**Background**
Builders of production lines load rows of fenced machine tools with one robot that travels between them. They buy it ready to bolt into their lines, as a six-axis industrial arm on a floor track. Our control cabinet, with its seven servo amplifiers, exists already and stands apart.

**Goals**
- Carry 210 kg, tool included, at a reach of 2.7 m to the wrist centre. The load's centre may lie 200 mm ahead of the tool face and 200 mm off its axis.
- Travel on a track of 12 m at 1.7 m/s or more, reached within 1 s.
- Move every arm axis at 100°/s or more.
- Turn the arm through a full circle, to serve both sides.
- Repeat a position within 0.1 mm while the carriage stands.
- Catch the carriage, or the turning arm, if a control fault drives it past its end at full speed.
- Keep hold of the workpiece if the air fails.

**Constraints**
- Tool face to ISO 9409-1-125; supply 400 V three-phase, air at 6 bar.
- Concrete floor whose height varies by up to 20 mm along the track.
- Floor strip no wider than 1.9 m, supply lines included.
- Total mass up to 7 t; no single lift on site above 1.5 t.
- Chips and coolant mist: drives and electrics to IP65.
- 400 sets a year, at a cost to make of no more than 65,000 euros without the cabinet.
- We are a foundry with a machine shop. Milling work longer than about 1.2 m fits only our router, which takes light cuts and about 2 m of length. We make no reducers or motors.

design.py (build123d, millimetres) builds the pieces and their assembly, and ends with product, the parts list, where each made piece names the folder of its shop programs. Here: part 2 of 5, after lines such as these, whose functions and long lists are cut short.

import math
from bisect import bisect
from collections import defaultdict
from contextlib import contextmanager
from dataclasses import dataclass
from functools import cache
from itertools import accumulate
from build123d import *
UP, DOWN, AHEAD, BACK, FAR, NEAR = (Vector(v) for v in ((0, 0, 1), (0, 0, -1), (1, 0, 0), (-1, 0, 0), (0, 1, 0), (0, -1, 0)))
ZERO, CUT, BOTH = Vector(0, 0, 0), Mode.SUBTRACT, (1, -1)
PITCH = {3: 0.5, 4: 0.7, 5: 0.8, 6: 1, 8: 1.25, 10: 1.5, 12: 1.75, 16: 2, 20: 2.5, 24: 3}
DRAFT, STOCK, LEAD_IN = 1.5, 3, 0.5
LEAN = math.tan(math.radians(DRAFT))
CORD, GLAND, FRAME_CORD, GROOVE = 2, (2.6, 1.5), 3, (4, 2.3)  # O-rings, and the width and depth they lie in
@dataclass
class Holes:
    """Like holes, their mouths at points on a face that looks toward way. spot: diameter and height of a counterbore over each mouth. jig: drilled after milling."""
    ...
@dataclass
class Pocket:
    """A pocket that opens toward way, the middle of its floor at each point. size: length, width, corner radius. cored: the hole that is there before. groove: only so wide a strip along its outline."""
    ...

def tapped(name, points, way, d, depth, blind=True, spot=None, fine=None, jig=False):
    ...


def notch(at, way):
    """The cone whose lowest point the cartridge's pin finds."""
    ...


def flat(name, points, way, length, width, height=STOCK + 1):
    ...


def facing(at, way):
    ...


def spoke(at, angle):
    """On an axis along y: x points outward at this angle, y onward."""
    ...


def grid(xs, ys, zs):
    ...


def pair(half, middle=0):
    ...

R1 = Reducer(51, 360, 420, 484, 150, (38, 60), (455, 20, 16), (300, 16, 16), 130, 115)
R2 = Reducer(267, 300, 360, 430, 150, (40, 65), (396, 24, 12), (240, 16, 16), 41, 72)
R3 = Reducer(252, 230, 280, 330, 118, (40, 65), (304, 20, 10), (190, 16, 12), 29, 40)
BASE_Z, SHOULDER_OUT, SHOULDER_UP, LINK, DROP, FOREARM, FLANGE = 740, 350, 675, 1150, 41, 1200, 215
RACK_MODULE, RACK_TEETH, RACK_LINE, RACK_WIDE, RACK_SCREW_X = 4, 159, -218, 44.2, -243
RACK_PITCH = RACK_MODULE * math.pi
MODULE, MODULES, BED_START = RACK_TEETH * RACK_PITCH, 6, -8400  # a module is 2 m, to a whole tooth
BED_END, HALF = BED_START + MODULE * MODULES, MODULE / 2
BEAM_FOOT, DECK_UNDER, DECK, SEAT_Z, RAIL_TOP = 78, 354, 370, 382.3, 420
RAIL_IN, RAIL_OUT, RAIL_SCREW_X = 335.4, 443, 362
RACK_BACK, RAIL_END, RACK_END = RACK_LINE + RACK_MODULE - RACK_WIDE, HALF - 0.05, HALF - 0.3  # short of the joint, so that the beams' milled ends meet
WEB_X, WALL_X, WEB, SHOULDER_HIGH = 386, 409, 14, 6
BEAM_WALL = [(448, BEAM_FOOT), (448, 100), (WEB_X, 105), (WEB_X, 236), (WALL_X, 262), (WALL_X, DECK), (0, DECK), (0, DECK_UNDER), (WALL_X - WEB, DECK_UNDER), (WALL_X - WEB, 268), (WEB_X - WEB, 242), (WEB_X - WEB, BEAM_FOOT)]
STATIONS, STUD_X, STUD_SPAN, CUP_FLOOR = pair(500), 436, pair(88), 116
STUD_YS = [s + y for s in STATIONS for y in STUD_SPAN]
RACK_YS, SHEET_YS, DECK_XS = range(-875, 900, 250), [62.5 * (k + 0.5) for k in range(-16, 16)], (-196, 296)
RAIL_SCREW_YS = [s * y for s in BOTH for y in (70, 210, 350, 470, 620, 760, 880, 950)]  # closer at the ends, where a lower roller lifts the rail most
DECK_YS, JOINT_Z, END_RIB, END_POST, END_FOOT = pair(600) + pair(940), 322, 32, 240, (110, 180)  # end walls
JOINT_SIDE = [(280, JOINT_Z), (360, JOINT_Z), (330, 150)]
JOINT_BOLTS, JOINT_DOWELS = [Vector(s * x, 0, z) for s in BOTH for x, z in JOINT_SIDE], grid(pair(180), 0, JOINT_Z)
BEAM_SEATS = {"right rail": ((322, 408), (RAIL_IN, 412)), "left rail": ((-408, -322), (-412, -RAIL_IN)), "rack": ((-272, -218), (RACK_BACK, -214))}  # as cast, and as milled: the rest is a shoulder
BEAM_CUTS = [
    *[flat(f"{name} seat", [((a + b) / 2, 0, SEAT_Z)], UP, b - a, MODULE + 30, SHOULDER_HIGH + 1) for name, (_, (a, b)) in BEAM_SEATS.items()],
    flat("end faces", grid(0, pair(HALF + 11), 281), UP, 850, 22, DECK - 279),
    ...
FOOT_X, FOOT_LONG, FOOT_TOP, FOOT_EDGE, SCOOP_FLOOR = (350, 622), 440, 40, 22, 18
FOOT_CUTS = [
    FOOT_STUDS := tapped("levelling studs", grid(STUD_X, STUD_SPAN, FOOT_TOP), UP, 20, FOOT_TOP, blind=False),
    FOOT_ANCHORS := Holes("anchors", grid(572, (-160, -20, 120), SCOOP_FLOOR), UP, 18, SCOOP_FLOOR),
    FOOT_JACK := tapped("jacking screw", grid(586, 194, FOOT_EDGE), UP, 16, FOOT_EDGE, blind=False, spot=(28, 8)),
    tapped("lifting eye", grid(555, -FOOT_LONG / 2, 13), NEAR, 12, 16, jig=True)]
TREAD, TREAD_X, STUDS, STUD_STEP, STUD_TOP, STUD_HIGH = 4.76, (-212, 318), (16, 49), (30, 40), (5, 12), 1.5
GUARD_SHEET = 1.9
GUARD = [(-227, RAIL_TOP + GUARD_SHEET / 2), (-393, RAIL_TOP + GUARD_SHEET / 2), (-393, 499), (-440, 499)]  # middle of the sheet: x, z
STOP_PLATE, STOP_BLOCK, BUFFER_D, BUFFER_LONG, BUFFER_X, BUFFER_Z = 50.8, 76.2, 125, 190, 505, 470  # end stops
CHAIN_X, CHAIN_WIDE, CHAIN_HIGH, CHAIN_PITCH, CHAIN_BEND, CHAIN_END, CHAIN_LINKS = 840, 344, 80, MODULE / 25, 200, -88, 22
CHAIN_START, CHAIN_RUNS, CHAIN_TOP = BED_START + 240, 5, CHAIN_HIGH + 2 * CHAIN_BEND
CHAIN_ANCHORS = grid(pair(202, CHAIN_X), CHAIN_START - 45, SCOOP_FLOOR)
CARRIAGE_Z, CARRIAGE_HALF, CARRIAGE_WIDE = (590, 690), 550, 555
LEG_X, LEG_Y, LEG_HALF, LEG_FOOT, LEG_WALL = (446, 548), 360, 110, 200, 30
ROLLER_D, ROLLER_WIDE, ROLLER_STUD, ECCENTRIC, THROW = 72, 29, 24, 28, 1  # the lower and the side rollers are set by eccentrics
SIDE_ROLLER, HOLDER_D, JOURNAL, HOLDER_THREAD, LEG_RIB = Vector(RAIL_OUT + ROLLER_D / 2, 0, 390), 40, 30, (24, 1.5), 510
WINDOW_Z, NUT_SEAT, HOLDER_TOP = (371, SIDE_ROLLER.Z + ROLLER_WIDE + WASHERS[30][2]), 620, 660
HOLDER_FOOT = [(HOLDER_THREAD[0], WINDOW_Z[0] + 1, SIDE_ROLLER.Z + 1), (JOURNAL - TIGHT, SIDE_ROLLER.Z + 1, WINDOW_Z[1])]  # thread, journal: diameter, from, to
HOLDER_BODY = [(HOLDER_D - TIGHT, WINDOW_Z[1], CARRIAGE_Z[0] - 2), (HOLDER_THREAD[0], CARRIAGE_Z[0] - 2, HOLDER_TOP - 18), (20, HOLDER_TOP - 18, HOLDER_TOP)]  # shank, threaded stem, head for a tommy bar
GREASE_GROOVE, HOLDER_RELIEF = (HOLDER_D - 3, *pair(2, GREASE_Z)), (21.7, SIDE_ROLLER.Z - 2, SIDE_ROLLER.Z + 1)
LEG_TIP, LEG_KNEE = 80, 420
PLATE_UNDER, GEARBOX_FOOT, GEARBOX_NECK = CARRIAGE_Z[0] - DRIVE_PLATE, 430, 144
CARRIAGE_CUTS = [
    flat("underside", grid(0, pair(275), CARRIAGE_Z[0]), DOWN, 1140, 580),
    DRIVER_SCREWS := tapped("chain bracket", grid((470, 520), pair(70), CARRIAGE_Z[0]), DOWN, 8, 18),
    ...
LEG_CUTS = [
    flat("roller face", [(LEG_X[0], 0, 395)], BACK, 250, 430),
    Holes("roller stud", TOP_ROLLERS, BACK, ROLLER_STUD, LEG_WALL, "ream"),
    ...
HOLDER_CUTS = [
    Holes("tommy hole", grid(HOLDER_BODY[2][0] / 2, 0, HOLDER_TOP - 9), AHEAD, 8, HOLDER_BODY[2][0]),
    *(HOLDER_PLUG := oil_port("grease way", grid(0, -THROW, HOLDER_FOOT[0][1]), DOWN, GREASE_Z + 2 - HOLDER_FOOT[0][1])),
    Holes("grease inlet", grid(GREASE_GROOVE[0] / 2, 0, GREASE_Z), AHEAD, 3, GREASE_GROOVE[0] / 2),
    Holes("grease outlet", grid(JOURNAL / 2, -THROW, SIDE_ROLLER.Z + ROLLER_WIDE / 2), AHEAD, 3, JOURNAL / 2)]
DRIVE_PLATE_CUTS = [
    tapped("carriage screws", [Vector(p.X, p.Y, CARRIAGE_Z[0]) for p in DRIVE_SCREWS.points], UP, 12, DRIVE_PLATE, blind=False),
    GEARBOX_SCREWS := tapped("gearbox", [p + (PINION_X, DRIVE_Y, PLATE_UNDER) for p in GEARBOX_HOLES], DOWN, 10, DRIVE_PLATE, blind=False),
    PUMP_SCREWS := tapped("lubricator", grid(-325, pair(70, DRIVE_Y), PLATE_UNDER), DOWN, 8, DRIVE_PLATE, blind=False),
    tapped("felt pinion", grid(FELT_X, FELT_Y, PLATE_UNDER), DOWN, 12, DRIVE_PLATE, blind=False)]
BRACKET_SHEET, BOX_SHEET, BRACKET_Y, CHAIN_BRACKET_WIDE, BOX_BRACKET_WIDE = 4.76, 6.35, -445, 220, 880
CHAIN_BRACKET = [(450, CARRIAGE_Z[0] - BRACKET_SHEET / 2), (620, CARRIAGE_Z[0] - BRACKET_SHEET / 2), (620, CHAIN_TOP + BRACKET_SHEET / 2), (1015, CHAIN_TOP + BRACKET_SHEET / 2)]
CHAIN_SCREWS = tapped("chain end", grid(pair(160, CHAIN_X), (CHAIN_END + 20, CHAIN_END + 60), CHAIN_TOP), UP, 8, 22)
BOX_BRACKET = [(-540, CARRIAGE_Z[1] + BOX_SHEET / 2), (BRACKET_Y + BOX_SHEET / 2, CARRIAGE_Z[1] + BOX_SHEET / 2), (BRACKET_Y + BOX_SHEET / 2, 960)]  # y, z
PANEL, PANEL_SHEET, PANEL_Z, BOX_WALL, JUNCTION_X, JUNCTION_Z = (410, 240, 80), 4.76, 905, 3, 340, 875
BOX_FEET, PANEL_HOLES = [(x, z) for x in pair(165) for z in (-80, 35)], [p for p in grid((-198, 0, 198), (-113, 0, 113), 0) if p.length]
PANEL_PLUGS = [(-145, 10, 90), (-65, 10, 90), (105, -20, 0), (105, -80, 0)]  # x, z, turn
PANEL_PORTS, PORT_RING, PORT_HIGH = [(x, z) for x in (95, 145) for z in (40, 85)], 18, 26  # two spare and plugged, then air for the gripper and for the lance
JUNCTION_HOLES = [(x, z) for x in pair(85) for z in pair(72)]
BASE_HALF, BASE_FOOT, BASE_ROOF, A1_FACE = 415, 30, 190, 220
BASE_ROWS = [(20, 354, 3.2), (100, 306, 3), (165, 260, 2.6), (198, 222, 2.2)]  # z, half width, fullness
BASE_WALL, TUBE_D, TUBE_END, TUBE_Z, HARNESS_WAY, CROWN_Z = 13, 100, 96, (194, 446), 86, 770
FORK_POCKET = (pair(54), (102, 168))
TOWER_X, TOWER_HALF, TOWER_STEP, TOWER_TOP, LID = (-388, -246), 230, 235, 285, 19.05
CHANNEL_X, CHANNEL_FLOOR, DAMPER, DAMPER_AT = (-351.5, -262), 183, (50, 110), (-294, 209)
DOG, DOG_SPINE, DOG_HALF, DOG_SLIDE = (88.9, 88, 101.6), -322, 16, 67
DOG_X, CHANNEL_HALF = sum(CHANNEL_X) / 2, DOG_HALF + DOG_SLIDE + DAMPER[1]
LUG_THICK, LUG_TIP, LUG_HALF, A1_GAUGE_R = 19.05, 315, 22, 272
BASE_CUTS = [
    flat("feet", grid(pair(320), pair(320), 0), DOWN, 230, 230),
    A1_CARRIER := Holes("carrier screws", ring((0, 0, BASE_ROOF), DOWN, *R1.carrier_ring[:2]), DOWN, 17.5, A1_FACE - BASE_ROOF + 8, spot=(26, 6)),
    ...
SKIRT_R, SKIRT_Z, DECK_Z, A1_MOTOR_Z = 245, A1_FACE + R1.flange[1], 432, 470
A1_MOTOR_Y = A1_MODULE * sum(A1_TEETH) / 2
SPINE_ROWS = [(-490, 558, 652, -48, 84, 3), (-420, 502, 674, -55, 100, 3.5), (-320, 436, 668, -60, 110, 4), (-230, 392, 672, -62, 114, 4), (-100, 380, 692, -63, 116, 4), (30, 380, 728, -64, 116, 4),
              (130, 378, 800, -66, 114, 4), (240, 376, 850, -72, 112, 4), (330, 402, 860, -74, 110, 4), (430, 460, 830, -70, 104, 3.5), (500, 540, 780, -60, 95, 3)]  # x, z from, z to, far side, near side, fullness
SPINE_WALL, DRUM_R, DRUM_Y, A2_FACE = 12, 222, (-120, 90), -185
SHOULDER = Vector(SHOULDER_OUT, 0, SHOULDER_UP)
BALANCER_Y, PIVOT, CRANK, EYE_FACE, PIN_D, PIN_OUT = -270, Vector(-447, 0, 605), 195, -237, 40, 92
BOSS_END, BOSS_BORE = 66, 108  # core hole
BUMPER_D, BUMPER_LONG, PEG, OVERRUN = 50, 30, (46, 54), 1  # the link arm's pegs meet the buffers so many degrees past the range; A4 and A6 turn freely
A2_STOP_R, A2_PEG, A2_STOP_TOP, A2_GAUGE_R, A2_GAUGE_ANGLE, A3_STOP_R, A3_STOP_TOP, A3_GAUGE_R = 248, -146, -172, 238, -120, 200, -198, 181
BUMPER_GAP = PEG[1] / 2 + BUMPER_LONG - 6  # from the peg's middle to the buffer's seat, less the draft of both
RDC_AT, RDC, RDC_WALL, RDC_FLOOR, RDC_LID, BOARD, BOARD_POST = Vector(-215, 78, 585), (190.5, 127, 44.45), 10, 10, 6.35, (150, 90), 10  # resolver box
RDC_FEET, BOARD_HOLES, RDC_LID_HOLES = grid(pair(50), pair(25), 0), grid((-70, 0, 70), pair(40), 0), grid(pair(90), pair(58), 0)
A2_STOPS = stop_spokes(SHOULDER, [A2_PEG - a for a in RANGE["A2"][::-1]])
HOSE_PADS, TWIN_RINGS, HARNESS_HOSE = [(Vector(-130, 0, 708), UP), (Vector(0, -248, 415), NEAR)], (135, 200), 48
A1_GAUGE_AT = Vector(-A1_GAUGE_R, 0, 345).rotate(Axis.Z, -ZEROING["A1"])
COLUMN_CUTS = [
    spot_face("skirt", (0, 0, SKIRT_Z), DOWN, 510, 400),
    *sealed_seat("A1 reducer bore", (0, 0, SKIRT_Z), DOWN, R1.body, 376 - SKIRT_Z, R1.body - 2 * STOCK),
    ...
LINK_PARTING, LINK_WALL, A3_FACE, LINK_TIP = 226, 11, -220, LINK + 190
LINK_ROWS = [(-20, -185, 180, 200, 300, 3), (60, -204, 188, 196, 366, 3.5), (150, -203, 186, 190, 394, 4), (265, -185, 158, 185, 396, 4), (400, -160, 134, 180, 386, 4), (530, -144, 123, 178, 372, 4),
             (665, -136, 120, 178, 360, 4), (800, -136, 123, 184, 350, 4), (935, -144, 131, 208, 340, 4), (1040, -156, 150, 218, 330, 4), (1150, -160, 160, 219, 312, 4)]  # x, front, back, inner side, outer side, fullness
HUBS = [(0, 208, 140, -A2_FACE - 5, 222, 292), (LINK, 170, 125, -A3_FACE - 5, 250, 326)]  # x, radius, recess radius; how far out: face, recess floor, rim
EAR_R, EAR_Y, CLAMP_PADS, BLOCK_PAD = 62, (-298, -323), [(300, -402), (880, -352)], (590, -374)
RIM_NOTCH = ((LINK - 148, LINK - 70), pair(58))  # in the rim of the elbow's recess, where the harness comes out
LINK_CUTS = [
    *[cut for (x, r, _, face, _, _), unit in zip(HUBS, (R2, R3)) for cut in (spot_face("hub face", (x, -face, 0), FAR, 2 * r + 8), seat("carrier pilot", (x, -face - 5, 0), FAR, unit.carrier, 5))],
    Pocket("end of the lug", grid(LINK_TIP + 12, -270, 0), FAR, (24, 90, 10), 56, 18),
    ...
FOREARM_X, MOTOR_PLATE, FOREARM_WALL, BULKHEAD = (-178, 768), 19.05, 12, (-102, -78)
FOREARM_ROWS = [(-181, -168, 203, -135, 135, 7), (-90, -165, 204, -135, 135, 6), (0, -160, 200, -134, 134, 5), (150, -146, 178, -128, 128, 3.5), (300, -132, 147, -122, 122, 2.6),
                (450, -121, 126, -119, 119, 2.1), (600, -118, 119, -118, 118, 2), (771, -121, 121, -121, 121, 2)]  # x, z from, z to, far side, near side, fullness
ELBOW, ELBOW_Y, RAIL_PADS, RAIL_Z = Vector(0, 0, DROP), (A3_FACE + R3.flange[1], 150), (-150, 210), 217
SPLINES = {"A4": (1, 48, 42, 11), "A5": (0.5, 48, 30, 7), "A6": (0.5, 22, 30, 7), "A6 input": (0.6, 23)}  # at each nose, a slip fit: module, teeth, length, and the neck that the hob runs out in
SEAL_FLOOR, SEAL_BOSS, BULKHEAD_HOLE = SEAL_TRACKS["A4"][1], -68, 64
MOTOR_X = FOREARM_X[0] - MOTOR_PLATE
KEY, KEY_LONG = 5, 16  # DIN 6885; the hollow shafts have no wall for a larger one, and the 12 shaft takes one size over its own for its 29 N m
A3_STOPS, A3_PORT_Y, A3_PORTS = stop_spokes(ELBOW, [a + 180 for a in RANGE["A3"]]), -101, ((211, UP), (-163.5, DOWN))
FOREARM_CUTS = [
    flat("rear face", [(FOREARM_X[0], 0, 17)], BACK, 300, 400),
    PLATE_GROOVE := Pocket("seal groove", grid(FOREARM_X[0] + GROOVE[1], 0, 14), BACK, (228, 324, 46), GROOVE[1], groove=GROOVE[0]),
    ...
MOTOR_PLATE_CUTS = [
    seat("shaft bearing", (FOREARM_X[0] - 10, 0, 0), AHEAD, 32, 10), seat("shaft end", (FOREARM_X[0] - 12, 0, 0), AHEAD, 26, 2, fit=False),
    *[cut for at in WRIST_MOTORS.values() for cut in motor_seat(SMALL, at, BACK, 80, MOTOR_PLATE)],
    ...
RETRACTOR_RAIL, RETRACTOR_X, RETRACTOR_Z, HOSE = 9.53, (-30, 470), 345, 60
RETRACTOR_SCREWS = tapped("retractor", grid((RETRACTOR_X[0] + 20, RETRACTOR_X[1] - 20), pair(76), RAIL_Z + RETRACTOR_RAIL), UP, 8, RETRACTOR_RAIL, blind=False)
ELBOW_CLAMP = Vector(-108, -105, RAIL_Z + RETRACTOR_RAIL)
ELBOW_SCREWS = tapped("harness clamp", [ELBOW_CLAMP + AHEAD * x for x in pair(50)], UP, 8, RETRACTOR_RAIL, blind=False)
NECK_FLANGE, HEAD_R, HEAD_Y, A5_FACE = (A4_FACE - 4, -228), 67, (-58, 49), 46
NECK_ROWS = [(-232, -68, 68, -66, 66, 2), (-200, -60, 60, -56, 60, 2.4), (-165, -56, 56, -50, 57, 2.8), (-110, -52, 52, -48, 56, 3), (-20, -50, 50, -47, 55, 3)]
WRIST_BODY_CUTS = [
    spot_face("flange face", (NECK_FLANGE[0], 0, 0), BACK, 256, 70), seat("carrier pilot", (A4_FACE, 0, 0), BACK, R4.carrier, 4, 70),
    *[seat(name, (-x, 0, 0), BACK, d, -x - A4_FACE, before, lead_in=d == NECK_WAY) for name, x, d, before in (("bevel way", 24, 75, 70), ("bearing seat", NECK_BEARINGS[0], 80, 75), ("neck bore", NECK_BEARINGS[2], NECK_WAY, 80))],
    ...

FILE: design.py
RDC_CUTS = [
    Pocket("room", grid(0, 0, RDC_FLOOR), UP, (RDC[0] - 2 * RDC_WALL, RDC[1] - 2 * RDC_WALL, 12), RDC[2] - RDC_FLOOR),
    Holes("feet", [p + UP * RDC_FLOOR for p in RDC_FEET], UP, 5.5, RDC_FLOOR),
    BOARD_POSTS := tapped("board posts", [p + UP * RDC_FLOOR for p in BOARD_HOLES], UP, 3, 6),
    LID_GROOVE := Pocket("seal groove", grid(0, 0, RDC[2] - GROOVE[1]), UP, (RDC[0] - 8, RDC[1] - 8, 18), GROOVE[1], groove=GROOVE[0]),
    RDC_LID_SCREWS := tapped("lid", [p + UP * RDC[2] for p in RDC_LID_HOLES], UP, 4, 11),
    RDC_GLANDS := tapped("glands", grid(range(-63, 64, 42), -RDC[1] / 2, 28), NEAR, 20, RDC_WALL, blind=False, fine=1.5)]


# ---------------------------------------------------------------- shapes that many pieces use
def section(x, y0, y1, z0, z1, n, mid, slope):
    """The outline across X at x: y0 to y1 wide at height mid, z0 to z1 high. n: 2 an ellipse, 6 nearly square. Both halves lean in from mid by slope, the draft."""
    y, half, edges = (y0 + y1) / 2, (y1 - y0) / 2, []
    for high in (z1 - mid, z0 - mid):
        lean = slope * abs(high)
        turns = [k * math.pi / 400 for k in range(401)]
        rise = [abs(math.sin(t)) ** (2 / n) if 0 < k < 400 else 0 for k, t in enumerate(turns)]
        fine = [complex(y + (half - lean * r) * math.copysign(abs(math.cos(t)) ** (2 / n), math.cos(t)), mid + high * r) for t, r in zip(turns, rise)]
        run = [0, *accumulate(abs(b - a) for a, b in zip(fine, fine[1:]))]
        spots = [(bisect(run, s := run[-1] * k / 12) - 1, s) for k in range(1, 12)]
        points = [fine[0], *(fine[i] + (fine[i + 1] - fine[i]) * ((s - run[i]) / (run[i + 1] - run[i])) for i, s in spots), fine[-1]]
        ways = [Vector(0, -lean, way * high).normalized() * (run[-1] / 12) for way in BOTH]
        edges.append(Edge.make_spline([Vector(x, p.real, p.imag) for p in points], ways, parameters=list(range(13)), scale=False))
    return Wire(edges)


def even(rows, count=16):
    """Rows at even steps, on curves that pass through the given ones and never overshoot them."""
    steps = [math.hypot(b[0] - a[0], max(abs(v - u) for u, v in zip(a[1:5], b[1:5]))) for a, b in zip(rows, rows[1:])]
    rates = [[(v - u) / h for u, v in zip(a, b)] for a, b, h in zip(rows, rows[1:], steps)]
    slopes = [rates[0], *([2 * p * q / (p + q) if p * q > 0 else 0 for p, q in zip(a, b)] for a, b in zip(rates, rates[1:])), rates[-1]]
    out = []
    for i in range(count):
        s, k = i * sum(steps) / (count - 1), 0
        while k < len(steps) - 1 and s > steps[k]:
            s, k = s - steps[k], k + 1
        t, h = s / steps[k], steps[k]
        out.append([(1 + 2 * t) * (1 - t) ** 2 * a + t * (1 - t) ** 2 * h * p + t * t * (3 - 2 * t) * b + t * t * (t - 1) * h * q for a, b, p, q in zip(rows[k], rows[k + 1], slopes[k], slopes[k + 1])])
    return out


def flowing(rows, wall=0, mid=0, at=Plane.XZ, draft=2):
    """A smooth solid through rows, parted at mid; with wall, the room inside it."""
    rows = [(x, y0 + wall, y1 - wall, z0 + wall, z1 - wall, n) for x, y0, y1, z0, z1, n in rows]
    return Solid.make_loft([at * section(*r, (r[3] + r[4]) / 2 if mid is None else mid, math.tan(math.radians(draft))) for r in even(rows)])


def outline(points, plane=Plane.XY, radius=0):
    with BuildSketch(plane) as sketch:
        face = Face(Wire.make_polygon(points))
        add(face if face.normal_at().Z > 0 else -face)
        if radius:
            fillet(sketch.vertices(), radius)
    return sketch.sketch


def oblong(xs, ys, plane=Plane.XY, radius=0):
    return outline([(xs[0], ys[0]), (xs[1], ys[0]), (xs[1], ys[1]), (xs[0], ys[1])], plane, radius)


def oval(first, second, plane=Plane.XY):
    """Two circles (x, y, radius) and the tangents between them."""
    a, b = Vector(first[:2]), Vector(second[:2])
    turn = math.degrees(math.acos((first[2] - second[2]) / (b - a).length))
    left, right = ((b - a).normalized().rotate(Axis.Z, s * turn) for s in BOTH)
    with BuildSketch(plane) as sketch:
        with BuildLine():
            Line(a + right * first[2], b + right * second[2])
            ThreePointArc(b + right * second[2], b + (b - a).normalized() * second[2], b + left * second[2])
            Line(b + left * second[2], a + left * first[2])
            ThreePointArc(a + left * first[2], a - (b - a).normalized() * first[2], a + right * first[2])
        make_face()
    return sketch.sketch


def prism(sketch, way, length, taper=0, edge=0):
    """A sketch drawn out along way, with draft and a rounded far edge."""
    with BuildPart() as part:
        face = sketch.face()
        extrude(face if face.normal_at().dot(way) > 0 else -face, length, taper=taper)
        if edge:
            fillet(part.faces().sort_by(Axis(ZERO, way))[-1].edges(), edge)
    return part.part


def block(xs, ys, zs, radius=0, edge=0):
    return prism(oblong(xs, ys, Plane.XY.offset(zs[0]), radius), UP, zs[1] - zs[0], edge=edge)


def rod(d, start, end, at=ZERO, way=UP):
    return Solid.make_cylinder(d / 2, end - start, facing(Vector(at) + way * start, way))


def hexagon(flats, start, end):
    corners = [Vector(flats / math.sqrt(3), 0).rotate(Axis.Z, a) for a in range(0, 360, 60)]
    return prism(outline(corners, Plane.XY.offset(start)), UP, end - start)


def turned(profile, at=ZERO, way=UP, radius=0):
    """A profile of (radius, length) revolved about way."""
    plane = facing(at, way)
    with BuildPart() as part:
        with BuildSketch(Plane(plane.origin, x_dir=plane.x_dir, z_dir=-plane.y_dir)) as sketch:
            add(outline(profile))
            if radius:
                fillet([v for v in sketch.vertices() if v.X > 0.01], radius)
        revolve(axis=Axis(plane.origin, way))
    return part.part


def stepped(outside, inside=(), edge=LEAD_IN):
    """The profile of a turned piece from its steps (diameter, from, to), with a chamfer on each outer corner."""
    points = [(d / 2, z) for d, *ends in outside for z in ends]
    points += [(d / 2, z) for d, *ends in inside for z in ends][::-1] or [(0, points[-1][1]), (0, points[0][1])]
    profile = []
    for a, b, c in ((Vector(points[k - 1]), Vector(p), Vector(points[(k + 1) % len(points)])) for k, p in enumerate(points)):
        corner = [b + (n - b).normalized() * edge for n in (a, c)] if b.X and (b - a).cross(c - b).Z > 0 else [b]
        profile += [(p.X, p.Y) for p in corner]
    return profile


def boss(at, radius, near, far, parting=0, edge=6):
    """A cast drum along y, drafted both ways from the parting."""
    sides = [(radius - abs(y - parting) * LEAN, y) for y in ((near, parting, far) if near < parting < far else (near, far))]
    with BuildPart() as part:
        add(turned([(0, near), *sides, (0, far)], (Vector(at).X, 0, Vector(at).Z), FAR))
        rims = part.edges().filter_by(GeomType.CIRCLE).sort_by(Axis.Y)
        fillet([rim for rim in (rims[0], rims[-1]) if abs(rim.center().Y - parting) > 1], edge)
    return part.part


def pad(sketch, near, far, edge=5):
    """A cast pad from a sketch on the parting, drafted to both sides."""
    return [prism(sketch, way, length, DRAFT, edge) for way, length in ((NEAR, near), (FAR, far)) if length]


def abutment(corners, at, radius, face, top):
    """A cast block for buffers that stands beside a reducer's flange, clear of it from the face outward."""
    clear = turned([(0, -face), (radius, -face), (radius + 3, 10 - top), (0, 10 - top)], at, NEAR)
    near, far = pad(outline([(p.X, p.Z) for p in corners], Plane.XZ, 10), -top, 10, 3)
    return [near - clear, far]


def folded(line, thickness, plane, width):
    """Sheet bent along a line through its middle, with an inner radius of 1.5 thicknesses."""
    with BuildPart() as part:
        with BuildSketch(plane):
            with BuildLine():
                FilletPolyline(*line, radius=2 * thickness)
            trace(line_width=thickness)
        extrude(amount=width / 2, both=True)
    return part.part


def cutters(feature):
    """The metal that one machined feature takes away."""
    if isinstance(feature, Pocket):
        length, width, r = feature.size
        low, high = -0.5 * feature.through, feature.height
        if length == width == 2 * r:
            mouth = [(r, high - LEAD_IN), (r + LEAD_IN, high)] if feature.fit and feature.lead_in else [(r, high)]
            shape = turned([(0, low), (r, low), *mouth, (0, high)])
        elif feature.groove:
            outer, inner = (block(pair(length / 2 - less), pair(width / 2 - less), (low, high), r - less) for less in (0, feature.groove))
            shape = outer - inner
        elif width == 2 * r:
            shape = prism(oval((r - length / 2, 0, r), (length / 2 - r, 0, r)), UP, high)
        else:
            shape = block(pair(length / 2), pair(width / 2), (low, high), r)
    else:
        r, depth = feature.d / 2, feature.depth + (not feature.blind)
        profile = [(0, -depth), (r, -depth)]
        if feature.kind == "tap" and feature.blind:
            pitch = feature.fine or PITCH[feature.d]
            core, floor = r - pitch / 2, -depth - 2 * pitch
            profile = [(0, floor), (core, floor), (core, -depth), (r, -depth)]
        elif feature.kind == "drill" and feature.blind:
            profile[0] = (0, -depth - 0.6 * r)
        top = [(feature.spot[0] / 2, 0), (feature.spot[0] / 2, feature.spot[1]), (0, feature.spot[1])] if feature.spot else [(0, 0)]
        shape = turned([*profile, (r, 0), *top])
    return [facing(p, feature.way) * shape for p in feature.points]


def machine(*features):
    for kind in (Pocket, Holes):
        if tools := [tool for feature in features if isinstance(feature, kind) for tool in cutters(feature)]:
            add(tools, mode=CUT, clean=False)


def pierce(points, way, d, depth=12):
    add([rod(d, -depth, depth, p, way) for p in points], mode=CUT)


def flank(module, teeth, backlash):
    """One side of an involute tooth, root to tip: radius, and angle from the tooth's middle."""
    pitch = module * teeth / 2
    base, root, tip = pitch * math.cos(math.radians(20)), pitch - 1.25 * module, pitch + module
    roll = lambda r: math.tan(a := math.acos(min(base / r, 1))) - a
    radii = [root] * (root < base - 0.1) + [max(root, base) + (tip - max(root, base)) * k / 3 for k in range(4)]
    return [(r, (math.pi * module / 2 - backlash) / (2 * pitch) + roll(pitch) - roll(r)) for r in radii]


def tooth_rim(module, teeth, z, play=0):
    """Involute teeth, one of them on +x; with play, the bore that they slide in."""
    side, step = flank(module, teeth, 0 if play else BACKLASH * module), 2 * math.pi / teeth
    tooth = [(r, -a) for r, a in side] + side[::-1]
    return Wire.make_polygon([((r + play) * math.cos(a + k * step), (r + play) * math.sin(a + k * step), z) for k in range(teeth) for r, a in tooth])


def toothed(module, teeth, start, end):
    """A ring of teeth."""
    return Solid.extrude(Face(tooth_rim(module, teeth, start), [Wire.make_circle(module * (teeth / 2 - 1.25) - 1.5, Plane.XY.offset(start))]), UP * (end - start))


def splined(axis, start, end, play=0):
    return Solid.extrude(Face(tooth_rim(*SPLINES[axis][:2], start, play)), UP * (end - start))


def cut_spline(axis, start, mouth, funnel):
    """A splined bore, with a funnel that leads the shaft's nose in."""
    module, teeth, *_ = SPLINES[axis]
    root = module * (teeth / 2 - 1.5)
    add(rod(module * (teeth - 1.6), start, mouth + 1), mode=CUT)
    add(splined(axis, start, mouth + 1, 0.1 * module), mode=CUT)
    add(turned([(0, mouth - funnel), (root, mouth - funnel), (root + funnel, mouth), (0, mouth)]), mode=CUT)


def cut_keyway(bore, start, end):
    add(block((0, bore / 2 + KEYS[bore][1] + 0.3), pair(KEYS[bore][0] / 2), (start, end)), mode=CUT)


def add_key(shaft, start, end):
    add(block((0, shaft / 2 + KEYS[shaft][1]), pair(KEYS[shaft][0] / 2), (start, end)))


GEAR_EDGE = 0.3
BACKLASH = 0.05  # of the module
KEYS = {12: (KEY, 2.5), 15: (KEY, 2), 19: (6, 2.5), 20: (6, 2.5), 25: (KEY, 3), 32: (10, 3), 40: (12, 3), 50: (KEY, 3)}  # shaft: width, height over it


# ---------------------------------------------------------------- bed
@cache
def beam_lug():
    """A cup with a slanted rim, blended into the web, for one levelling stud."""
    with BuildPart() as lug:
        with BuildSketch(Plane.XY.offset(BEAM_FOOT)) as plan:
            add(oval((STUD_X - 120, 0, 66), (STUD_X, 0, 62)))
            add(oblong((200, WEB_X - 1), pair(86)))
            add(oblong((100, WEB_X - 8), pair(100)), mode=CUT)
            fillet([v for v in plan.vertices() if abs(v.X - WEB_X + 1) < 0.1 and abs(v.Y) < 80], 18)
        extrude(amount=115)
        add(prism(outline([(360, 182), (510, 132), (510, 200), (360, 200)], Plane.XZ.offset(-100)), NEAR, 200), mode=CUT)
        add(turned([(0, CUP_FLOOR), (48, CUP_FLOOR), (48, 210), (0, 210)], (STUD_X, 0, 0), radius=10), mode=CUT)
        rim = max((f for f in lug.faces().filter_by(GeomType.PLANE) if f.normal_at().Z > 0.5), key=lambda f: f.center().Z)
        chamfer([e for e in rim.outer_wire().edges() if e.center().X > WEB_X], 4)
    return lug.part


@cache
def beam_casting():
    with BuildPart() as beam:
        with BuildSketch(Plane.XZ) as walls:
            add([outline([(s * x, z) for x, z in BEAM_WALL]) for s in BOTH])
            fillet([v for v in walls.vertices() if BEAM_FOOT + 1 < v.Y < DECK - 1], 12)
        extrude(amount=HALF - 2, both=True)
        half = [(END_POST, 285), (END_POST, END_FOOT[0]), (WEB_X - 7, END_FOOT[0]), (WEB_X - 7, 240), (WALL_X - 7, 266), (WALL_X - 7, 360)]
        arch = outline(half + [(-x, z) for x, z in half[::-1]], Plane.XZ.offset(HALF - END_RIB))
        faces = (-HALF - STOCK, 4 - HALF)
        end = [prism(arch, NEAR, END_RIB - 2), block(pair(WALL_X - 5), faces, (285, DECK)), *[block(sorted((s * END_POST, s * WEB_X)), faces, END_FOOT) for s in BOTH]]
        add([Rot(0, 0, turn) * solid for turn in (0, 180) for solid in end])  # end walls
        half = [(WEB_X - 7, 210), *half[3:]]
        rib = half + [(-x, z) for x, z in half[::-1]]
        add([prism(outline(rib, Plane.XZ.offset(y - 7)), NEAR, 14) for y in STATIONS])  # cross ribs
        add([block(xs, pair(HALF - 2), (DECK, SEAT_Z + SHOULDER_HIGH)) for xs, _ in BEAM_SEATS.values()])
        add([block((-160, 260), ys, (DECK_UNDER - 1, DECK + 1), 60) for ys in ((-930, -570), (-420, -40), (40, 420), (570, 930))], mode=CUT)  # hand holes
        add([Rot(0, 0, turn) * Pos(0, y, 0) * beam_lug() for turn in (0, 180) for y in STUD_YS])
    return beam.part


def make_beam_module():
    with BuildPart() as beam:
        add(beam_casting())
        machine(*BEAM_CUTS)
    return beam.part


@cache
def floor_plate_casting():
    with BuildPart() as plate:
        add(prism(oblong(FOOT_X, pair(FOOT_LONG / 2), radius=18), UP, FOOT_TOP, 3))
        add(prism(outline([(480, FOOT_TOP), (FOOT_X[1], FOOT_EDGE), (FOOT_X[1], FOOT_TOP)], Plane.XZ.offset(-FOOT_LONG)), NEAR, 2 * FOOT_LONG), mode=CUT)
        fillet([e for e in plate.edges() if abs(e.center().X - 480) < 0.1], 200)
        chamfer([e for e in plate.edges() if e.bounding_box().min.Z > 10 and not (abs(e.center().X - 480) < 30 and e.length > 300)], 3)
        add([turned([(0, 0), (33, 0), (50, 32), (0, 32)], p, radius=6) for p in FOOT_ANCHORS.points], mode=CUT)
    return plate.part


def make_floor_plate():
    with BuildPart() as plate:
        add(floor_plate_casting())
        machine(*FOOT_CUTS)
    return plate.part


RAIL_CUTS = [tapped("beam screws", grid(RAIL_SCREW_X, RAIL_SCREW_YS, SEAT_Z), DOWN, 12, 21)]  # from below
RACK_CUTS = [tapped("beam screws", grid(RACK_SCREW_X, RACK_YS, SEAT_Z), DOWN, 12, 23), GUARD_SCREWS := tapped("guard screws", grid(RACK_SCREW_X, SHEET_YS, RAIL_TOP), UP, 6, 12)]


def make_guide_rail():
    with BuildPart() as rail:
        add(block((RAIL_IN, RAIL_OUT), pair(RAIL_END), (SEAT_Z, RAIL_TOP)))
        machine(*RAIL_CUTS)
    return rail.part


def make_rack():
    """Its flanks stay as cut and hardened, unground"""
    tip, root, slope = RACK_LINE + RACK_MODULE, RACK_LINE - 1.25 * RACK_MODULE, math.tan(math.radians(20))
    half_gap = lambda x: RACK_PITCH / 4 + BACKLASH * RACK_MODULE / 2 + (x - RACK_LINE) * slope
    gaps = [RACK_PITCH * (k + 0.5) - HALF for k in range(RACK_TEETH)]
    teeth = [(x, y + s * half_gap(x)) for y in gaps for x, s in ((tip, -1), (root, -1), (root, 1), (tip, 1))]
    with BuildPart() as rack:
        extrude(outline([(RACK_BACK, -RACK_END), (tip, -RACK_END), *teeth, (tip, RACK_END), (RACK_BACK, RACK_END)], Plane.XY.offset(SEAT_Z)), RAIL_TOP - SEAT_Z, dir=UP)
        machine(*RACK_CUTS)
    return rack.part


def tread_studs():
    return [(sum(DECK_XS) / 2 + (i - (STUDS[0] - 1) / 2) * STUD_STEP[0], (k - (STUDS[1] - 1) / 2) * STUD_STEP[1]) for i in range(STUDS[0]) for k in range(STUDS[1])]


def make_tread_plate():
    """Sheet with a field of raised studs: its two skins, and the edges between them."""
    frame = lambda xs, ys, z: [(xs[0], ys[0], z), (xs[1], ys[0], z), (xs[1], ys[1], z), (xs[0], ys[1], z)]
    band = lambda a, b: [Face(Wire.make_polygon([a[k - 1], a[k], b[k], b[k - 1]])) for k in range(4)]
    rims = [frame(TREAD_X, pair(HALF - 1), z) for z in (DECK, DECK + TREAD)]
    holes = lambda z: [Edge.make_circle(3.3, Plane((p.X, p.Y, z), z_dir=DOWN)) for p in DECK_SCREWS.points]
    faces = band(*rims) + [Face.extrude(hole, UP * TREAD) for hole in holes(DECK)]
    for rim in rims:
        z = rim[0][2]
        feet, tops = ([frame(pair(STUD_TOP[0] / 2 + out, x), pair(STUD_TOP[1] / 2 + out, y), z + STUD_HIGH - out) for x, y in tread_studs()] for out in (STUD_HIGH, 0))
        faces.append(Face(Wire.make_polygon(rim), [Wire.make_polygon(foot[::-1]) for foot in feet] + [Wire(hole) for hole in holes(z)]))
        faces += [face for foot, top in zip(feet, tops) for face in (*band(foot, top), Face(Wire.make_polygon(top)))]
    return Solid(Shell(faces))


GUARD_VENTS = grid(-300, [y for middle in (-660, 0, 660) for y in pair(30, middle)], RAIL_TOP)


def make_side_guard():
    with BuildPart() as guard:
        add(folded(GUARD, GUARD_SHEET, Plane.XZ, MODULE - 2))
        pierce(GUARD_SCREWS.points, UP, 6.6)
        pierce(GUARD_VENTS, UP, 26)
    return guard.part


STOP_BACK = STOP_BLOCK + STOP_PLATE
STOP_BLOCK_CUTS = [Holes("joint bolts", JOINT_BOLTS[:len(JOINT_SIDE)], NEAR, 17.5, STOP_BLOCK)]
END_STOP_CUTS = [Holes("joint bolts", [p + FAR * STOP_BLOCK for p in JOINT_BOLTS], NEAR, 17.5, STOP_PLATE), END_BUFFERS := tapped("buffers", grid(pair(BUFFER_X), STOP_BLOCK, BUFFER_Z), NEAR, 12, 24),
                 BED_EARTH := tapped("earth", grid(0, STOP_BACK, 280), FAR, 6, 12)]


def make_stop_block():
    with BuildPart() as spacer:
        extrude(oblong((END_POST, WEB_X), (END_FOOT[0], DECK), Plane.XZ, 12), STOP_BLOCK, dir=FAR)
        machine(*STOP_BLOCK_CUTS)
    return spacer.part


def make_end_stop():
    half = [(170, 240), (END_POST, END_FOOT[0]), (410, END_FOOT[0]), (575, 400), (575, 540), (430, 540), (400, DECK)]
    with BuildPart() as stop:
        extrude(outline(half + [(-x, z) for x, z in half[::-1]], Plane.XZ.offset(-STOP_BLOCK), 25), STOP_PLATE, dir=FAR)
        machine(*END_STOP_CUTS)
    return stop.part


def chain_links(places):
    """Side plates, crossbars and the upper bars' clips of the links at these places."""
    inner, parts = CHAIN_WIDE / 2 - 22, []
    for s in BOTH:
        parts.append(prism(outline([(y, z) for y, z in ((-34, -40), (34, -40), (39, 0), (38, 40), (-38, 40), (-39, 0))], Plane.YZ.offset(s * inner)), AHEAD * s, 22))
    parts += [block(pair(inner + 2), pair(11), zs) for zs in ((-39, -31), (31, 39))]
    parts += [block(pair(8, x), pair(15), (24, 40)) for x in pair(inner - 6)]
    link = parts[0].fuse(*parts[1:])
    return [place * link for place in places]


def make_chain_run():
    with BuildPart() as run:
        add([block(pair(8, s * (CHAIN_WIDE / 2 - 11)), pair(HALF), (12, CHAIN_HIGH - 12)) for s in BOTH])
        add(chain_links([Pos(0, CHAIN_PITCH * (k + 0.5) - HALF, CHAIN_HIGH / 2) for k in range(round(MODULE / CHAIN_PITCH))]))
    return run.part


def make_chain_end():
    """The fixed end's bracket, with a comb that the lines are tied to."""
    ys = (CHAIN_START - 90, CHAIN_START)
    cheeks = [block(pair(11, CHAIN_X + x), ys, (0, CHAIN_HIGH)) for x in pair(CHAIN_WIDE / 2 - 11)]
    comb = [block(pair(6, CHAIN_X + x), (ys[0] - 30, ys[0] + 20), (SCOOP_FLOOR - 2, 26)) for x in range(-130, 131, 20)]
    return made_of(block(pair(228, CHAIN_X), ys, (0, SCOOP_FLOOR)), *cheeks, *comb, less=[rod(18, -SCOOP_FLOOR, 0, p) for p in CHAIN_ANCHORS])


def make_chain_loop():
    """The upper run, and the bend down to where it enters the lower run."""
    top, turn = CHAIN_TOP - CHAIN_HIGH / 2, CHAIN_END + CHAIN_LINKS * CHAIN_PITCH
    centre = Vector(CHAIN_X, turn, top - CHAIN_BEND)
    with BuildPart() as loop:
        for x in pair(CHAIN_WIDE / 2 - 11):
            hoop = turned([(CHAIN_BEND - 28, x - 8), (CHAIN_BEND + 28, x - 8), (CHAIN_BEND + 28, x + 8), (CHAIN_BEND - 28, x + 8)], centre, AHEAD)
            add([hoop & block(pair(400, CHAIN_X), (turn, turn + 400), (0, 600)), block(pair(8, CHAIN_X + x), (CHAIN_END + 5, turn), pair(28, top))])
        add(chain_links([Pos(CHAIN_X, CHAIN_END + CHAIN_PITCH * (k + 0.5), top) for k in range(CHAIN_LINKS)]))
        add(chain_links([Pos(centre) * Rot(-a, 0, 0) * Pos(0, 0, CHAIN_BEND - 4) for a in range(12, 160, 23)]))
        add(block(pair(400, CHAIN_X), pair(400, turn), (-10, CHAIN_HIGH + 1)), mode=CUT)
        machine(CHAIN_SCREWS)
    return loop.part


# ---------------------------------------------------------------- carriage
@cache
def carriage_body():
    low, high = CARRIAGE_Z[0] - STOCK, CARRIAGE_Z[1] + STOCK
    with BuildPart() as body:
        add(prism(oblong(pair(CARRIAGE_WIDE), pair(CARRIAGE_HALF), Plane.XY.offset(low), 25), UP, high - low, 2))
        add([prism(outline([(s * 430, high), (s * 560, 618), (s * 560, high)], Plane.XZ.offset(-600)), NEAR, 1200) for s in BOTH], mode=CUT)
        for ys in ((-450, -270), (-244, -132), (-108, 108), (132, 244), (270, 450)):  # pockets for the screws' heads
            add([prism(oblong(sorted((s * 452, s * 600)), ys, Plane.XY.offset(high), 16), DOWN, high - 620 - STOCK, DRAFT) for s in BOTH], mode=CUT)
    return body.part


@cache
def carriage_room():
    """Pockets between the ribs, and the recess in each end."""
    low, roof = CARRIAGE_Z[0] - 20, CARRIAGE_Z[1] - 24
    with BuildPart() as room:
        add([block(xs, ys, (low, roof), 20, 8) for xs in ((-430, -155), (-135, 135), (155, 430)) for ys in ((-458, -310), (-290, -10), (10, 290), (310, 458))])
        add([block(pair(half, s * x), pair(22, y), (low, top), 12, 6) for s in BOTH for y in pair(504) for x, half, top in ((390, 40, roof), (480, 32, 630))])
        add([block(pair(330), ys, (low, roof), 30, 20) for ys in ((-600, -490), (490, 600))])
        add([rod(d, low, roof + 1, (p.X, p.Y, 0)) for holes, d in ((ARM_BOLTS, 52), (ARM_PINS, 44), (DRIVE_SCREWS, 34)) for p in holes.points], mode=CUT)
    return room.part


def make_carriage():
    with BuildPart() as carriage:
        add(carriage_body())
        add(carriage_room(), mode=CUT)
        machine(*CARRIAGE_CUTS)
    return carriage.part


@cache
def leg_casting():
    def shield(plane, less, top):
        with BuildSketch(plane) as sketch:
            add(oval((0, LEG_FOOT + LEG_TIP, LEG_TIP - less), (0, LEG_KNEE, LEG_HALF - less)))
            add(oblong(pair(LEG_HALF - less), (LEG_KNEE, top)))
            fillet(sketch.vertices().group_by(Axis.Y)[-1], 10)
        return sketch.sketch

    with BuildPart() as leg:
        add(prism(shield(Plane.YZ.offset(LEG_X[0] - STOCK), 0, CARRIAGE_Z[0] + 6), AHEAD, LEG_X[1] - LEG_X[0] + STOCK, DRAFT))
        add(prism(shield(Plane.YZ.offset(LEG_X[1]), 20, CARRIAGE_Z[0] - 42), BACK, LEG_X[1] - LEG_X[0] - LEG_WALL, 2, 5), mode=CUT)
        add(prism(outline([(LEG_X[1], 520), (LEG_X[1] - 36, LEG_FOOT - 1), (LEG_X[1], LEG_FOOT - 1)], Plane.XZ.offset(-150)), NEAR, 300), mode=CUT)
        root = LEG_X[0] + LEG_WALL - 1
        add(prism(oblong(pair(30), (WINDOW_Z[1] - STOCK, CARRIAGE_Z[0] - 25), Plane.YZ.offset(root), 6), AHEAD, LEG_RIB - root, DRAFT, 4))  # rib round the roller holder
    return leg.part


def make_roller_leg():
    with BuildPart() as leg:
        add(leg_casting())
        machine(*LEG_CUTS)
    return leg.part


def make_roller_holder():
    """The side roller's axle: its journal stands off centre, so that turning it sets the roller against the rail."""
    with BuildPart() as holder:
        add(turned(stepped(HOLDER_BODY)))
        add(turned(stepped([HOLDER_FOOT[0], (*HOLDER_FOOT[1][:2], WINDOW_Z[1] + 2)]), (0, -THROW, 0)))
        add([Pos(0, y) * sleeve(d, 2 * HOLDER_D, *span) for y, (d, *span) in ((0, GREASE_GROOVE), (-THROW, HOLDER_RELIEF))], mode=CUT)
        machine(*HOLDER_CUTS)
    return holder.part


ADAPTER_PLATE_CUTS = [Holes(h.name, [Vector(p.X, p.Y, BASE_Z) for p in h.points], UP, d, BASE_Z - CARRIAGE_Z[1], kind) for h, d, kind in ((ARM_BOLTS, 25, "drill"), (ARM_PINS, 20.1, "ream"))]


def make_adapter_plate():
    with BuildPart() as plate:
        add(block(pair(425), pair(425), (CARRIAGE_Z[1], BASE_Z), 60))
        add(block(pair(320), pair(320), (CARRIAGE_Z[1], BASE_Z), 150), mode=CUT)
        machine(*ADAPTER_PLATE_CUTS)
    return plate.part


def make_drive_plate():
    with BuildPart() as plate:
        add(block((-370, -20), (-550, -275), (PLATE_UNDER, CARRIAGE_Z[0]), 15))
        machine(*DRIVE_PLATE_CUTS)
    return plate.part


def make_chain_bracket():
    with BuildPart() as bracket:
        add(folded(CHAIN_BRACKET, BRACKET_SHEET, Plane.XZ, CHAIN_BRACKET_WIDE))
        pierce(DRIVER_SCREWS.points + CHAIN_SCREWS.points, UP, 9)
    return bracket.part


BOX_BRACKET_CUTS = [
    BOX_SCREWS := tapped("connector box", [Vector(x, BRACKET_Y, PANEL_Z + z) for x, z in BOX_FEET], NEAR, 5, BOX_SHEET, blind=False),
    CARRIAGE_EARTH := tapped("earth", grid(215, BRACKET_Y, 750), NEAR, 6, BOX_SHEET, blind=False),
    JUNCTION_SCREWS := tapped("junction boxes", [Vector(s * JUNCTION_X + x, BRACKET_Y, JUNCTION_Z + z) for s in BOTH for x, z in JUNCTION_HOLES], NEAR, 6, BOX_SHEET, blind=False)]

CABLE_WAY_Z, CABLE_WAY_D, BOX_WAY = 110, 110, 90  # over the base's underside


def make_box_bracket():
    with BuildPart() as bracket:
        add(folded(BOX_BRACKET, BOX_SHEET, Plane.YZ, BOX_BRACKET_WIDE))
        pierce(BRACKET_SCREWS.points, UP, 9)
        pierce([(0, BRACKET_Y, BASE_Z + CABLE_WAY_Z)], NEAR, CABLE_WAY_D)
        machine(*BOX_BRACKET_CUTS)
    return bracket.part


def plug_windows():
    return [Pos(x, y) * Rot(0, 0, turn) * oblong(pair(38), pair(15), radius=3) for x, y, turn in PANEL_PLUGS]


def make_connector_panel():
    """The lid of the connector box."""
    with BuildPart() as panel:
        add(block(pair(PANEL[0] / 2), pair(PANEL[1] / 2), (0, PANEL_SHEET), 6))
        pierce(PANEL_HOLES, UP, 6.6)
        pierce(PANEL_PORTS, UP, 17)
        add([prism(window, UP, PANEL_SHEET) for window in plug_windows()], mode=CUT)
        pierce(PLUG_SCREWS.points, UP, PLUG_SCREWS.d)
        machine(PANEL_EARTH)
    return panel.part


PLUG_SCREWS = Holes("plugs", [Vector(x, y, PANEL_SHEET) + Vector(u, 0).rotate(Axis.Z, turn) for x, y, turn in PANEL_PLUGS for u in pair(54)], UP, 5.5, PANEL_SHEET)
PANEL_EARTH = tapped("earth", grid(15, -80, PANEL_SHEET), UP, 6, PANEL_SHEET, blind=False)

# ---------------------------------------------------------------- base
UPRIGHT = Plane(ZERO, x_dir=UP, z_dir=FAR)


@cache
def base_body():
    with BuildPart() as body:
        add(prism(oblong(pair(BASE_HALF), pair(BASE_HALF), Plane.XY.offset(-STOCK), 70), UP, BASE_FOOT + STOCK, 2, 5))
        add(flowing([(z, -h, h, -h, h, n) for z, h, n in BASE_ROWS], at=UPRIGHT, draft=0))
        add(turned([(0, 180), (208, 180), (204, A1_FACE + 5 + STOCK), (0, A1_FACE + 5 + STOCK)]))
        for xs, top in ((TOWER_X, TOWER_STEP), ((TOWER_X[0], -288), TOWER_TOP + STOCK)):  # tower for the A1 stop
            add(prism(oblong(xs, pair(TOWER_HALF), Plane.XY.offset(20), 25), UP, top - 20, DRAFT))
        mouth = oblong((CHANNEL_X[0] + STOCK, CHANNEL_X[1] - STOCK), pair(CHANNEL_HALF - STOCK), Plane.XY.offset(TOWER_TOP + STOCK), 16)
        add(prism(mouth, DOWN, TOWER_TOP - CHANNEL_FLOOR, DRAFT), mode=CUT)
    return body.part


def between_fork_pockets(x, half):
    """A wedge under the tower, so wide at x, whose sides run along the fork pockets."""
    return prism(outline([(x - 200, -half - 200), (x, -half), (x, half), (x - 200, half + 200)]), UP, 300)


@cache
def base_room():
    with BuildPart() as room:
        rows = [(z - 6, -h, h, -h, h, n) for z, h, n in [(-6, 358, 3.2), *BASE_ROWS[1:3], (BASE_ROOF + 2, 226, 2.3)]]
        add(flowing(rows, BASE_WALL, at=UPRIGHT, draft=0))
        add([block(pair(220), pair(450), (-12, 12)), block(pair(450), pair(220), (-12, 12))])  # relief between the feet
        add([Rot(0, 0, turn) * prism(oblong(*FORK_POCKET, Plane.XZ.offset(-420), 10), NEAR, 840) for turn in pair(45)])  # fork pockets
        add(block((-366, -225), pair(TOWER_HALF - 23), (BASE_FOOT, CHANNEL_FLOOR - 18), 14, 6) & between_fork_pockets(-270, 172))
        add(rod(100, 200, 450, (0, 0, CABLE_WAY_Z), BACK))
    return room.part


def make_base():
    with BuildPart() as base:
        add(base_body())
        add(base_room(), mode=CUT)
        machine(*BASE_CUTS)
    return base.part


DOG_CUTS = [flat("cheeks", grid(DOG_SPINE, pair(DOG_HALF + 30), CHANNEL_FLOOR + DOG[2] / 2), AHEAD, 60, DOG[2] + 24, DOG_X + DOG[0] / 2 - DOG_SPINE)]
LUG_SCREWS = [p for p in A1_CASE.points if p.X > 200]
LUG_CUTS = [Holes("skirt screws", [Vector(p.X, p.Y, LUG_THICK) for p in LUG_SCREWS], UP, 17.5, LUG_THICK)]


def make_stop_dog():
    with BuildPart() as dog:
        add(block(pair(DOG[0] / 2, DOG_X), pair(DOG[1] / 2), (CHANNEL_FLOOR, CHANNEL_FLOOR + DOG[2])))
        machine(*DOG_CUTS)
    return dog.part


def make_stop_lug():
    with BuildPart() as lug:
        with BuildSketch() as plan:
            Circle(SKIRT_R + 3)
            add(outline([ZERO, *[Vector(400, 0).rotate(Axis.Z, a) for a in pair(33)]]), mode=Mode.INTERSECT)
            add(oval((SKIRT_R - 15, 0, LUG_HALF + 8), (LUG_TIP - LUG_HALF, 0, LUG_HALF)))
            Circle(R1.body / 2 + 0.5, mode=CUT)
            fillet([v for v in plan.vertices() if v.X < SKIRT_R + 5], 10)
        extrude(amount=LUG_THICK)
        machine(*LUG_CUTS)
    return lug.part


STOP_LID_CUTS = [Holes("screws", [p + UP * LID for p in LID_SCREWS.points], UP, 13.5, LID), notch((-A1_GAUGE_R, 0, TOWER_TOP + LID), UP)]


def make_stop_lid():
    with BuildPart() as lid:
        add(block((TOWER_X[0] + 5, TOWER_X[1] - 10), pair(TOWER_HALF - 5), (TOWER_TOP, TOWER_TOP + LID), 22))
        machine(*STOP_LID_CUTS)
    return lid.part


# ---------------------------------------------------------------- column
@cache
def column_body():
    with BuildPart() as body:
        add(flowing(SPINE_ROWS))
        with BuildSketch(Plane.XZ) as skirt:
            add(outline([(0, SKIRT_Z - STOCK), (SKIRT_R, SKIRT_Z - STOCK), (SKIRT_R, 440), (0, 468)]))
            fillet(skirt.vertices().group_by(Axis.X)[-1].sort_by(Axis.Y)[-1], 50)
        revolve(axis=Axis.Z)
        add(boss(SHOULDER, DRUM_R + 2, DRUM_Y[0] - STOCK, DRUM_Y[1] - 12, edge=5))
        add(boss(SHOULDER, 136, 0, DRUM_Y[1] + STOCK, edge=3))
        add(boss(PIVOT, 74, EYE_FACE - STOCK, BOSS_END, edge=10))
        for plane, s in A2_STOPS:
            corners = [plane.from_local_coords((r, s * (BUMPER_GAP + back))) for r, back in ((170, 0), (286, 0), (266, 48), (150, 108))]
            add(abutment(corners, SHOULDER, DRUM_R + 2, DRUM_Y[0] + STOCK, A2_STOP_TOP))
        add(pad(oval((190, 0, 62), (278, 0, 30), spoke(SHOULDER, 138)), 110, 10))  # lifting ear
        add(pad(outline([(90, 497), (235, 432), (320, 428), (320, 497)], Plane.XZ, 10), 117, 0))  # rib from skirt to drum
        add([boss((x, 0, z), r, -near, far) for x, z, r, near, far in ((-355, 505, 40, 118, 60), (-347, 466, 22, 108, 50), (-414, 511, 16, 100, 46))])  # bosses under the tail
        add(pad(oblong(pair(30, PIVOT.X + 7), (650, 688), Plane.XZ, 12), 200, 40))
        add(pad(oblong(pair(22, A1_GAUGE_AT.X), (A1_GAUGE_AT.Z - 31, A1_GAUGE_AT.Z + 6), Plane.XZ, 11), 0, A1_GAUGE_AT.Y + 16, 3))  # zeroing lug
        (crest, _), (side, _) = HOSE_PADS
        add(pad(oblong(pair(68, crest.X), (660, crest.Z + STOCK), Plane.XZ, 6), 24, 24, 3))
        add(pad(oblong(pair(72), pair(27, side.Z), Plane.XZ, 12), STOCK - side.Y, 0, 3))
        add(pad(oblong(pair(102), (418, A1_MOTOR_Z + 9), Plane.XZ, 14), 0, A1_MOTOR_Y + 96))
        add(pad(oblong(pair(68, RDC_AT.X), pair(42, RDC_AT.Z), Plane.XZ, 14), 0, RDC_AT.Y + STOCK, 3))
    return body.part


@cache
def column_room():
    """Two gear rooms, the hollow spine and the cable way through it"""
    r1, r2 = R1.body / 2 - STOCK, R2.body / 2 - STOCK
    with BuildPart() as room:
        add(flowing(SPINE_ROWS[1:9], SPINE_WALL))
        add([rod(2 * DRUM_R, -200, 200, SHOULDER, FAR), turned([(0, 300), (SKIRT_R, 300), (SKIRT_R, 410), (212, DECK_Z + 18), (0, DECK_Z + 18)]), block((305, 400), pair(200), (300, 900))], mode=CUT)
        add(turned([(0, -164), (31, -164), (35, -214), (BOSS_BORE / 2, -214), (BOSS_BORE / 2, 100), (0, 100)], PIVOT, FAR, 8))
        add(rod(HARNESS_WAY, 400, 800))
        add(turned([(0, 250), (r1, 250), (r1, 350), (230, 366), (230, 400), (205, DECK_Z), (0, DECK_Z)], radius=10))
        add(turned([(0, -160), (r2, -160), (r2, -84), (208, -70), (208, 58), (0, 58)], SHOULDER, FAR, 10))
    return room.part


def make_column():
    with BuildPart() as column:
        add(column_body())
        add(column_room(), mode=CUT)
        machine(*COLUMN_CUTS)
    return column.part


# ---------------------------------------------------------------- link arm
@cache
def link_body():
    parting = Plane.XZ.offset(LINK_PARTING)
    with BuildPart() as body:
        add(flowing(LINK_ROWS, mid=LINK_PARTING))
        for x, radius, _, face, _, rim in HUBS:
            with BuildSketch(Plane((x, 0, 0), x_dir=BACK if x else AHEAD, z_dir=UP if x else DOWN)) as hub:
                add(outline([(0, face - STOCK), (radius - 4, face - STOCK), (radius, LINK_PARTING), (radius - 5, rim), (0, rim)]))
                fillet(hub.vertices().group_by(Axis.Y)[-1].sort_by(Axis.X)[-1], 26)
            revolve(axis=Axis((x, 0, 0), FAR))
        add(pad(oval((0, CRANK, EAR_R), (190, 110, 56), parting), -EAR_Y[1] - LINK_PARTING, 44, 12))
        add(pad(outline([(LINK + 150, -34), (LINK_TIP + STOCK, -19), (LINK_TIP + STOCK, 19), (LINK + 150, 34)], parting, 6), 40, 8, 3))  # zeroing lug
        peg, gauge = (spoke(NEAR * LINK_PARTING, angle) for angle in (A2_PEG, A2_GAUGE_ANGLE))
        add(pad(oval((170, 0, 52), (A2_STOP_R - 2, 0, 36), peg), 12, 42))  # stop lug
        add(pad(oval((185, 0, 30), (A2_GAUGE_R, 0, 15), gauge), 14, 40, 3))  # zeroing lug
        for plane, radius, y in ((peg, A2_STOP_R, -126), (spoke((LINK, -LINK_PARTING, 0), 180), A3_STOP_R, -152)):  # pegs
            add(pad(oblong(pair(PEG[0] / 2, radius), pair(PEG[1] / 2), plane, 9), 0, LINK_PARTING + y, 4))
        for (x, y), half, z in ((CLAMP_PADS[0], 26, 0), (CLAMP_PADS[1], 26, 0), (BLOCK_PAD, 36, 20)):
            add(pad(oblong(pair(half, x), pair(68, z), parting, 14), STOCK - y - LINK_PARTING, 0, 3))
    return body.part


@cache
def link_room():
    """The hollow, which opens into the recess of each hub."""
    with BuildPart() as room:
        rows = [(60, -176, 150, 218, 346, 3), (150, -190, 166, 216, 386, 3.5), (265, -180, 152, 198, 392, 3.5), *[(*r[:5], 3.5) for r in LINK_ROWS[4:8]], (935, -138, 126, 214, 336, 3.5), (1075, -136, 132, 243, 322, 3)]
        add(flowing(rows, LINK_WALL, mid=None))
        for x, radius, r, _, floor, rim in HUBS:  # the recess widens under the rim
            add(turned([(0, floor), (radius - 30, floor), (radius - 30, rim - 30), (r, rim - 18), (r + 6, 450), (0, 450)], (x, 0, 0), NEAR, 5))
        add(prism(oblong(*RIM_NOTCH, Plane.XZ.offset(290), 24), NEAR, 150))
        slot = outline([(-203, 113), (171, 113), (171, 147), (101, 170), (101, 290), (-203, 290)], Plane.XZ.offset(LINK_PARTING + 7), 10)
        add(prism(slot, NEAR, -EAR_Y[0] - LINK_PARTING - 7))  # for the balancer's rod
        add([rod(50, 200, STOCK - EYE_FACE, (0, 0, CRANK), NEAR), *[rod(26, -22, 30, p, NEAR) for p in CLAMP_SCREWS.points + BLOCK_SCREWS.points]], mode=CUT)
    return room.part


def make_link_arm():
    with BuildPart() as link:
        add(link_body())
        add(link_room(), mode=CUT)
        machine(*LINK_CUTS)
    return link.part


# ---------------------------------------------------------------- forearm
@cache
def forearm_body():
    with BuildPart() as body:
        add(flowing(FOREARM_ROWS))
        add(boss(ELBOW, 172, ELBOW_Y[0] - STOCK, 20, edge=3))
        add(boss(ELBOW, 132, 0, ELBOW_Y[1] + STOCK, edge=3))
        corners = [plane.from_local_coords((r, s * BUMPER_GAP)) for plane, s in A3_STOPS for r in (150, 240)[::-s]]
        add(abutment(corners, ELBOW, R3.rim / 2 + 5, ELBOW_Y[0] + STOCK, A3_STOP_TOP))
        add(pad(oblong(pair(18), (A3_PORTS[1][0] - 2.5, -110), Plane.XZ, 8), 120, 10, 3))  # boss for the drain plug
        for x in RAIL_PADS:
            add(pad(oblong(pair(24, x), (150, RAIL_Z + 4.5), Plane.XZ, 6), 48, 48, 3))
    return body.part


@cache
def forearm_room():
    """Gear room, bulkhead, hollow and reducer pocket"""
    with BuildPart() as room:
        add(flowing([(BULKHEAD[1], *FOREARM_ROWS[1][1:]), *FOREARM_ROWS[2:-1], (730, -120, 120, -120, 120, 2)], FOREARM_WALL))
        add(prism(oblong(pair(108), (-142, 170), Plane.YZ.offset(FOREARM_X[0] - 40), 40), AHEAD, BULKHEAD[0] - FOREARM_X[0] + 40, edge=6))
        add([rod(96, BULKHEAD[1] - 5, SEAL_BOSS, way=AHEAD), rod(316, 88, 200, ELBOW, NEAR), rod(250, 116, 200, ELBOW, FAR), *[block(pair(20), (-200, -83), zs) for zs in ((-200, -55), (137, 250))]], mode=CUT)
        add([rod(BULKHEAD_HOLE, BULKHEAD[0] - 5, SEAL_BOSS + 5, way=AHEAD), rod(140, 700, FOREARM_X[1] + 40, way=AHEAD)])
        add(rod(R3.body - 2 * STOCK, 99, 190, ELBOW, NEAR))
        add([block(pair(10), (-104, -94), pair(14, z)) for z in pair(121, DROP)])  # oil ways behind the reducer
    return room.part


def make_forearm():
    with BuildPart() as forearm:
        add(forearm_body())
        add(forearm_room(), mode=CUT)
        machine(*FOREARM_CUTS)
    return forearm.part


def make_motor_plate():
    with BuildPart() as plate:
        extrude(oblong(FOREARM_ROWS[0][3:5], FOREARM_ROWS[0][1:3], Plane.YZ.offset(MOTOR_X), 46), MOTOR_PLATE, dir=AHEAD)
        machine(*MOTOR_PLATE_CUTS)
    return plate.part


def make_retractor_rail():
    with BuildPart() as rail:
        front, ear = RETRACTOR_X[1] + 10, ELBOW_CLAMP.Y - 24
        extrude(outline([(-175, ear), (-40, ear), (0, -92), (front, -92), (front, 92), (-175, 92)], Plane.XY.offset(RAIL_Z), 16), RETRACTOR_RAIL, dir=UP)
        add([block(xs, pair(55), (RAIL_Z, RAIL_Z + RETRACTOR_RAIL), 20) for xs in ((30, 175), (245, 410))], mode=CUT)
        pierce(RAIL_SCREWS.points, UP, 10)
        machine(RETRACTOR_SCREWS, ELBOW_SCREWS)
    return rail.part


# ---------------------------------------------------------------- wrist
@cache
def wrist_body_casting():
    with BuildPart() as body:
        add(flowing(NECK_ROWS))
        add(turned([(0, NECK_FLANGE[0] - STOCK), (102, NECK_FLANGE[0] - STOCK), (102, NECK_FLANGE[1]), (0, NECK_FLANGE[1])], way=AHEAD, radius=3))
        add(prism(oval((80, 0, 24), (A4_GAUGE[0].points[0].Y, 0, 12), Plane.YZ.offset(NECK_FLANGE[0] - STOCK)), AHEAD, NECK_FLANGE[1] - NECK_FLANGE[0] + STOCK))  # zeroing lug
        add(boss(ZERO, HEAD_R + 2, HEAD_Y[0] - STOCK, HEAD_Y[1] + STOCK, edge=3))
    return body.part


def wrist_body_room():
    return made_of(rod(75, NECK_FLANGE[0] - 20, -50, way=AHEAD), rod(70, -60, -25, way=AHEAD), rod(74, -36, 70, way=FAR), rod(60, -40, 0, way=AHEAD))


def make_wrist_body():
    with BuildPart() as body:
        add(wrist_body_casting())
        add(wrist_body_room(), mode=CUT)
        machine(*WRIST_BODY_CUTS)
    return body.part
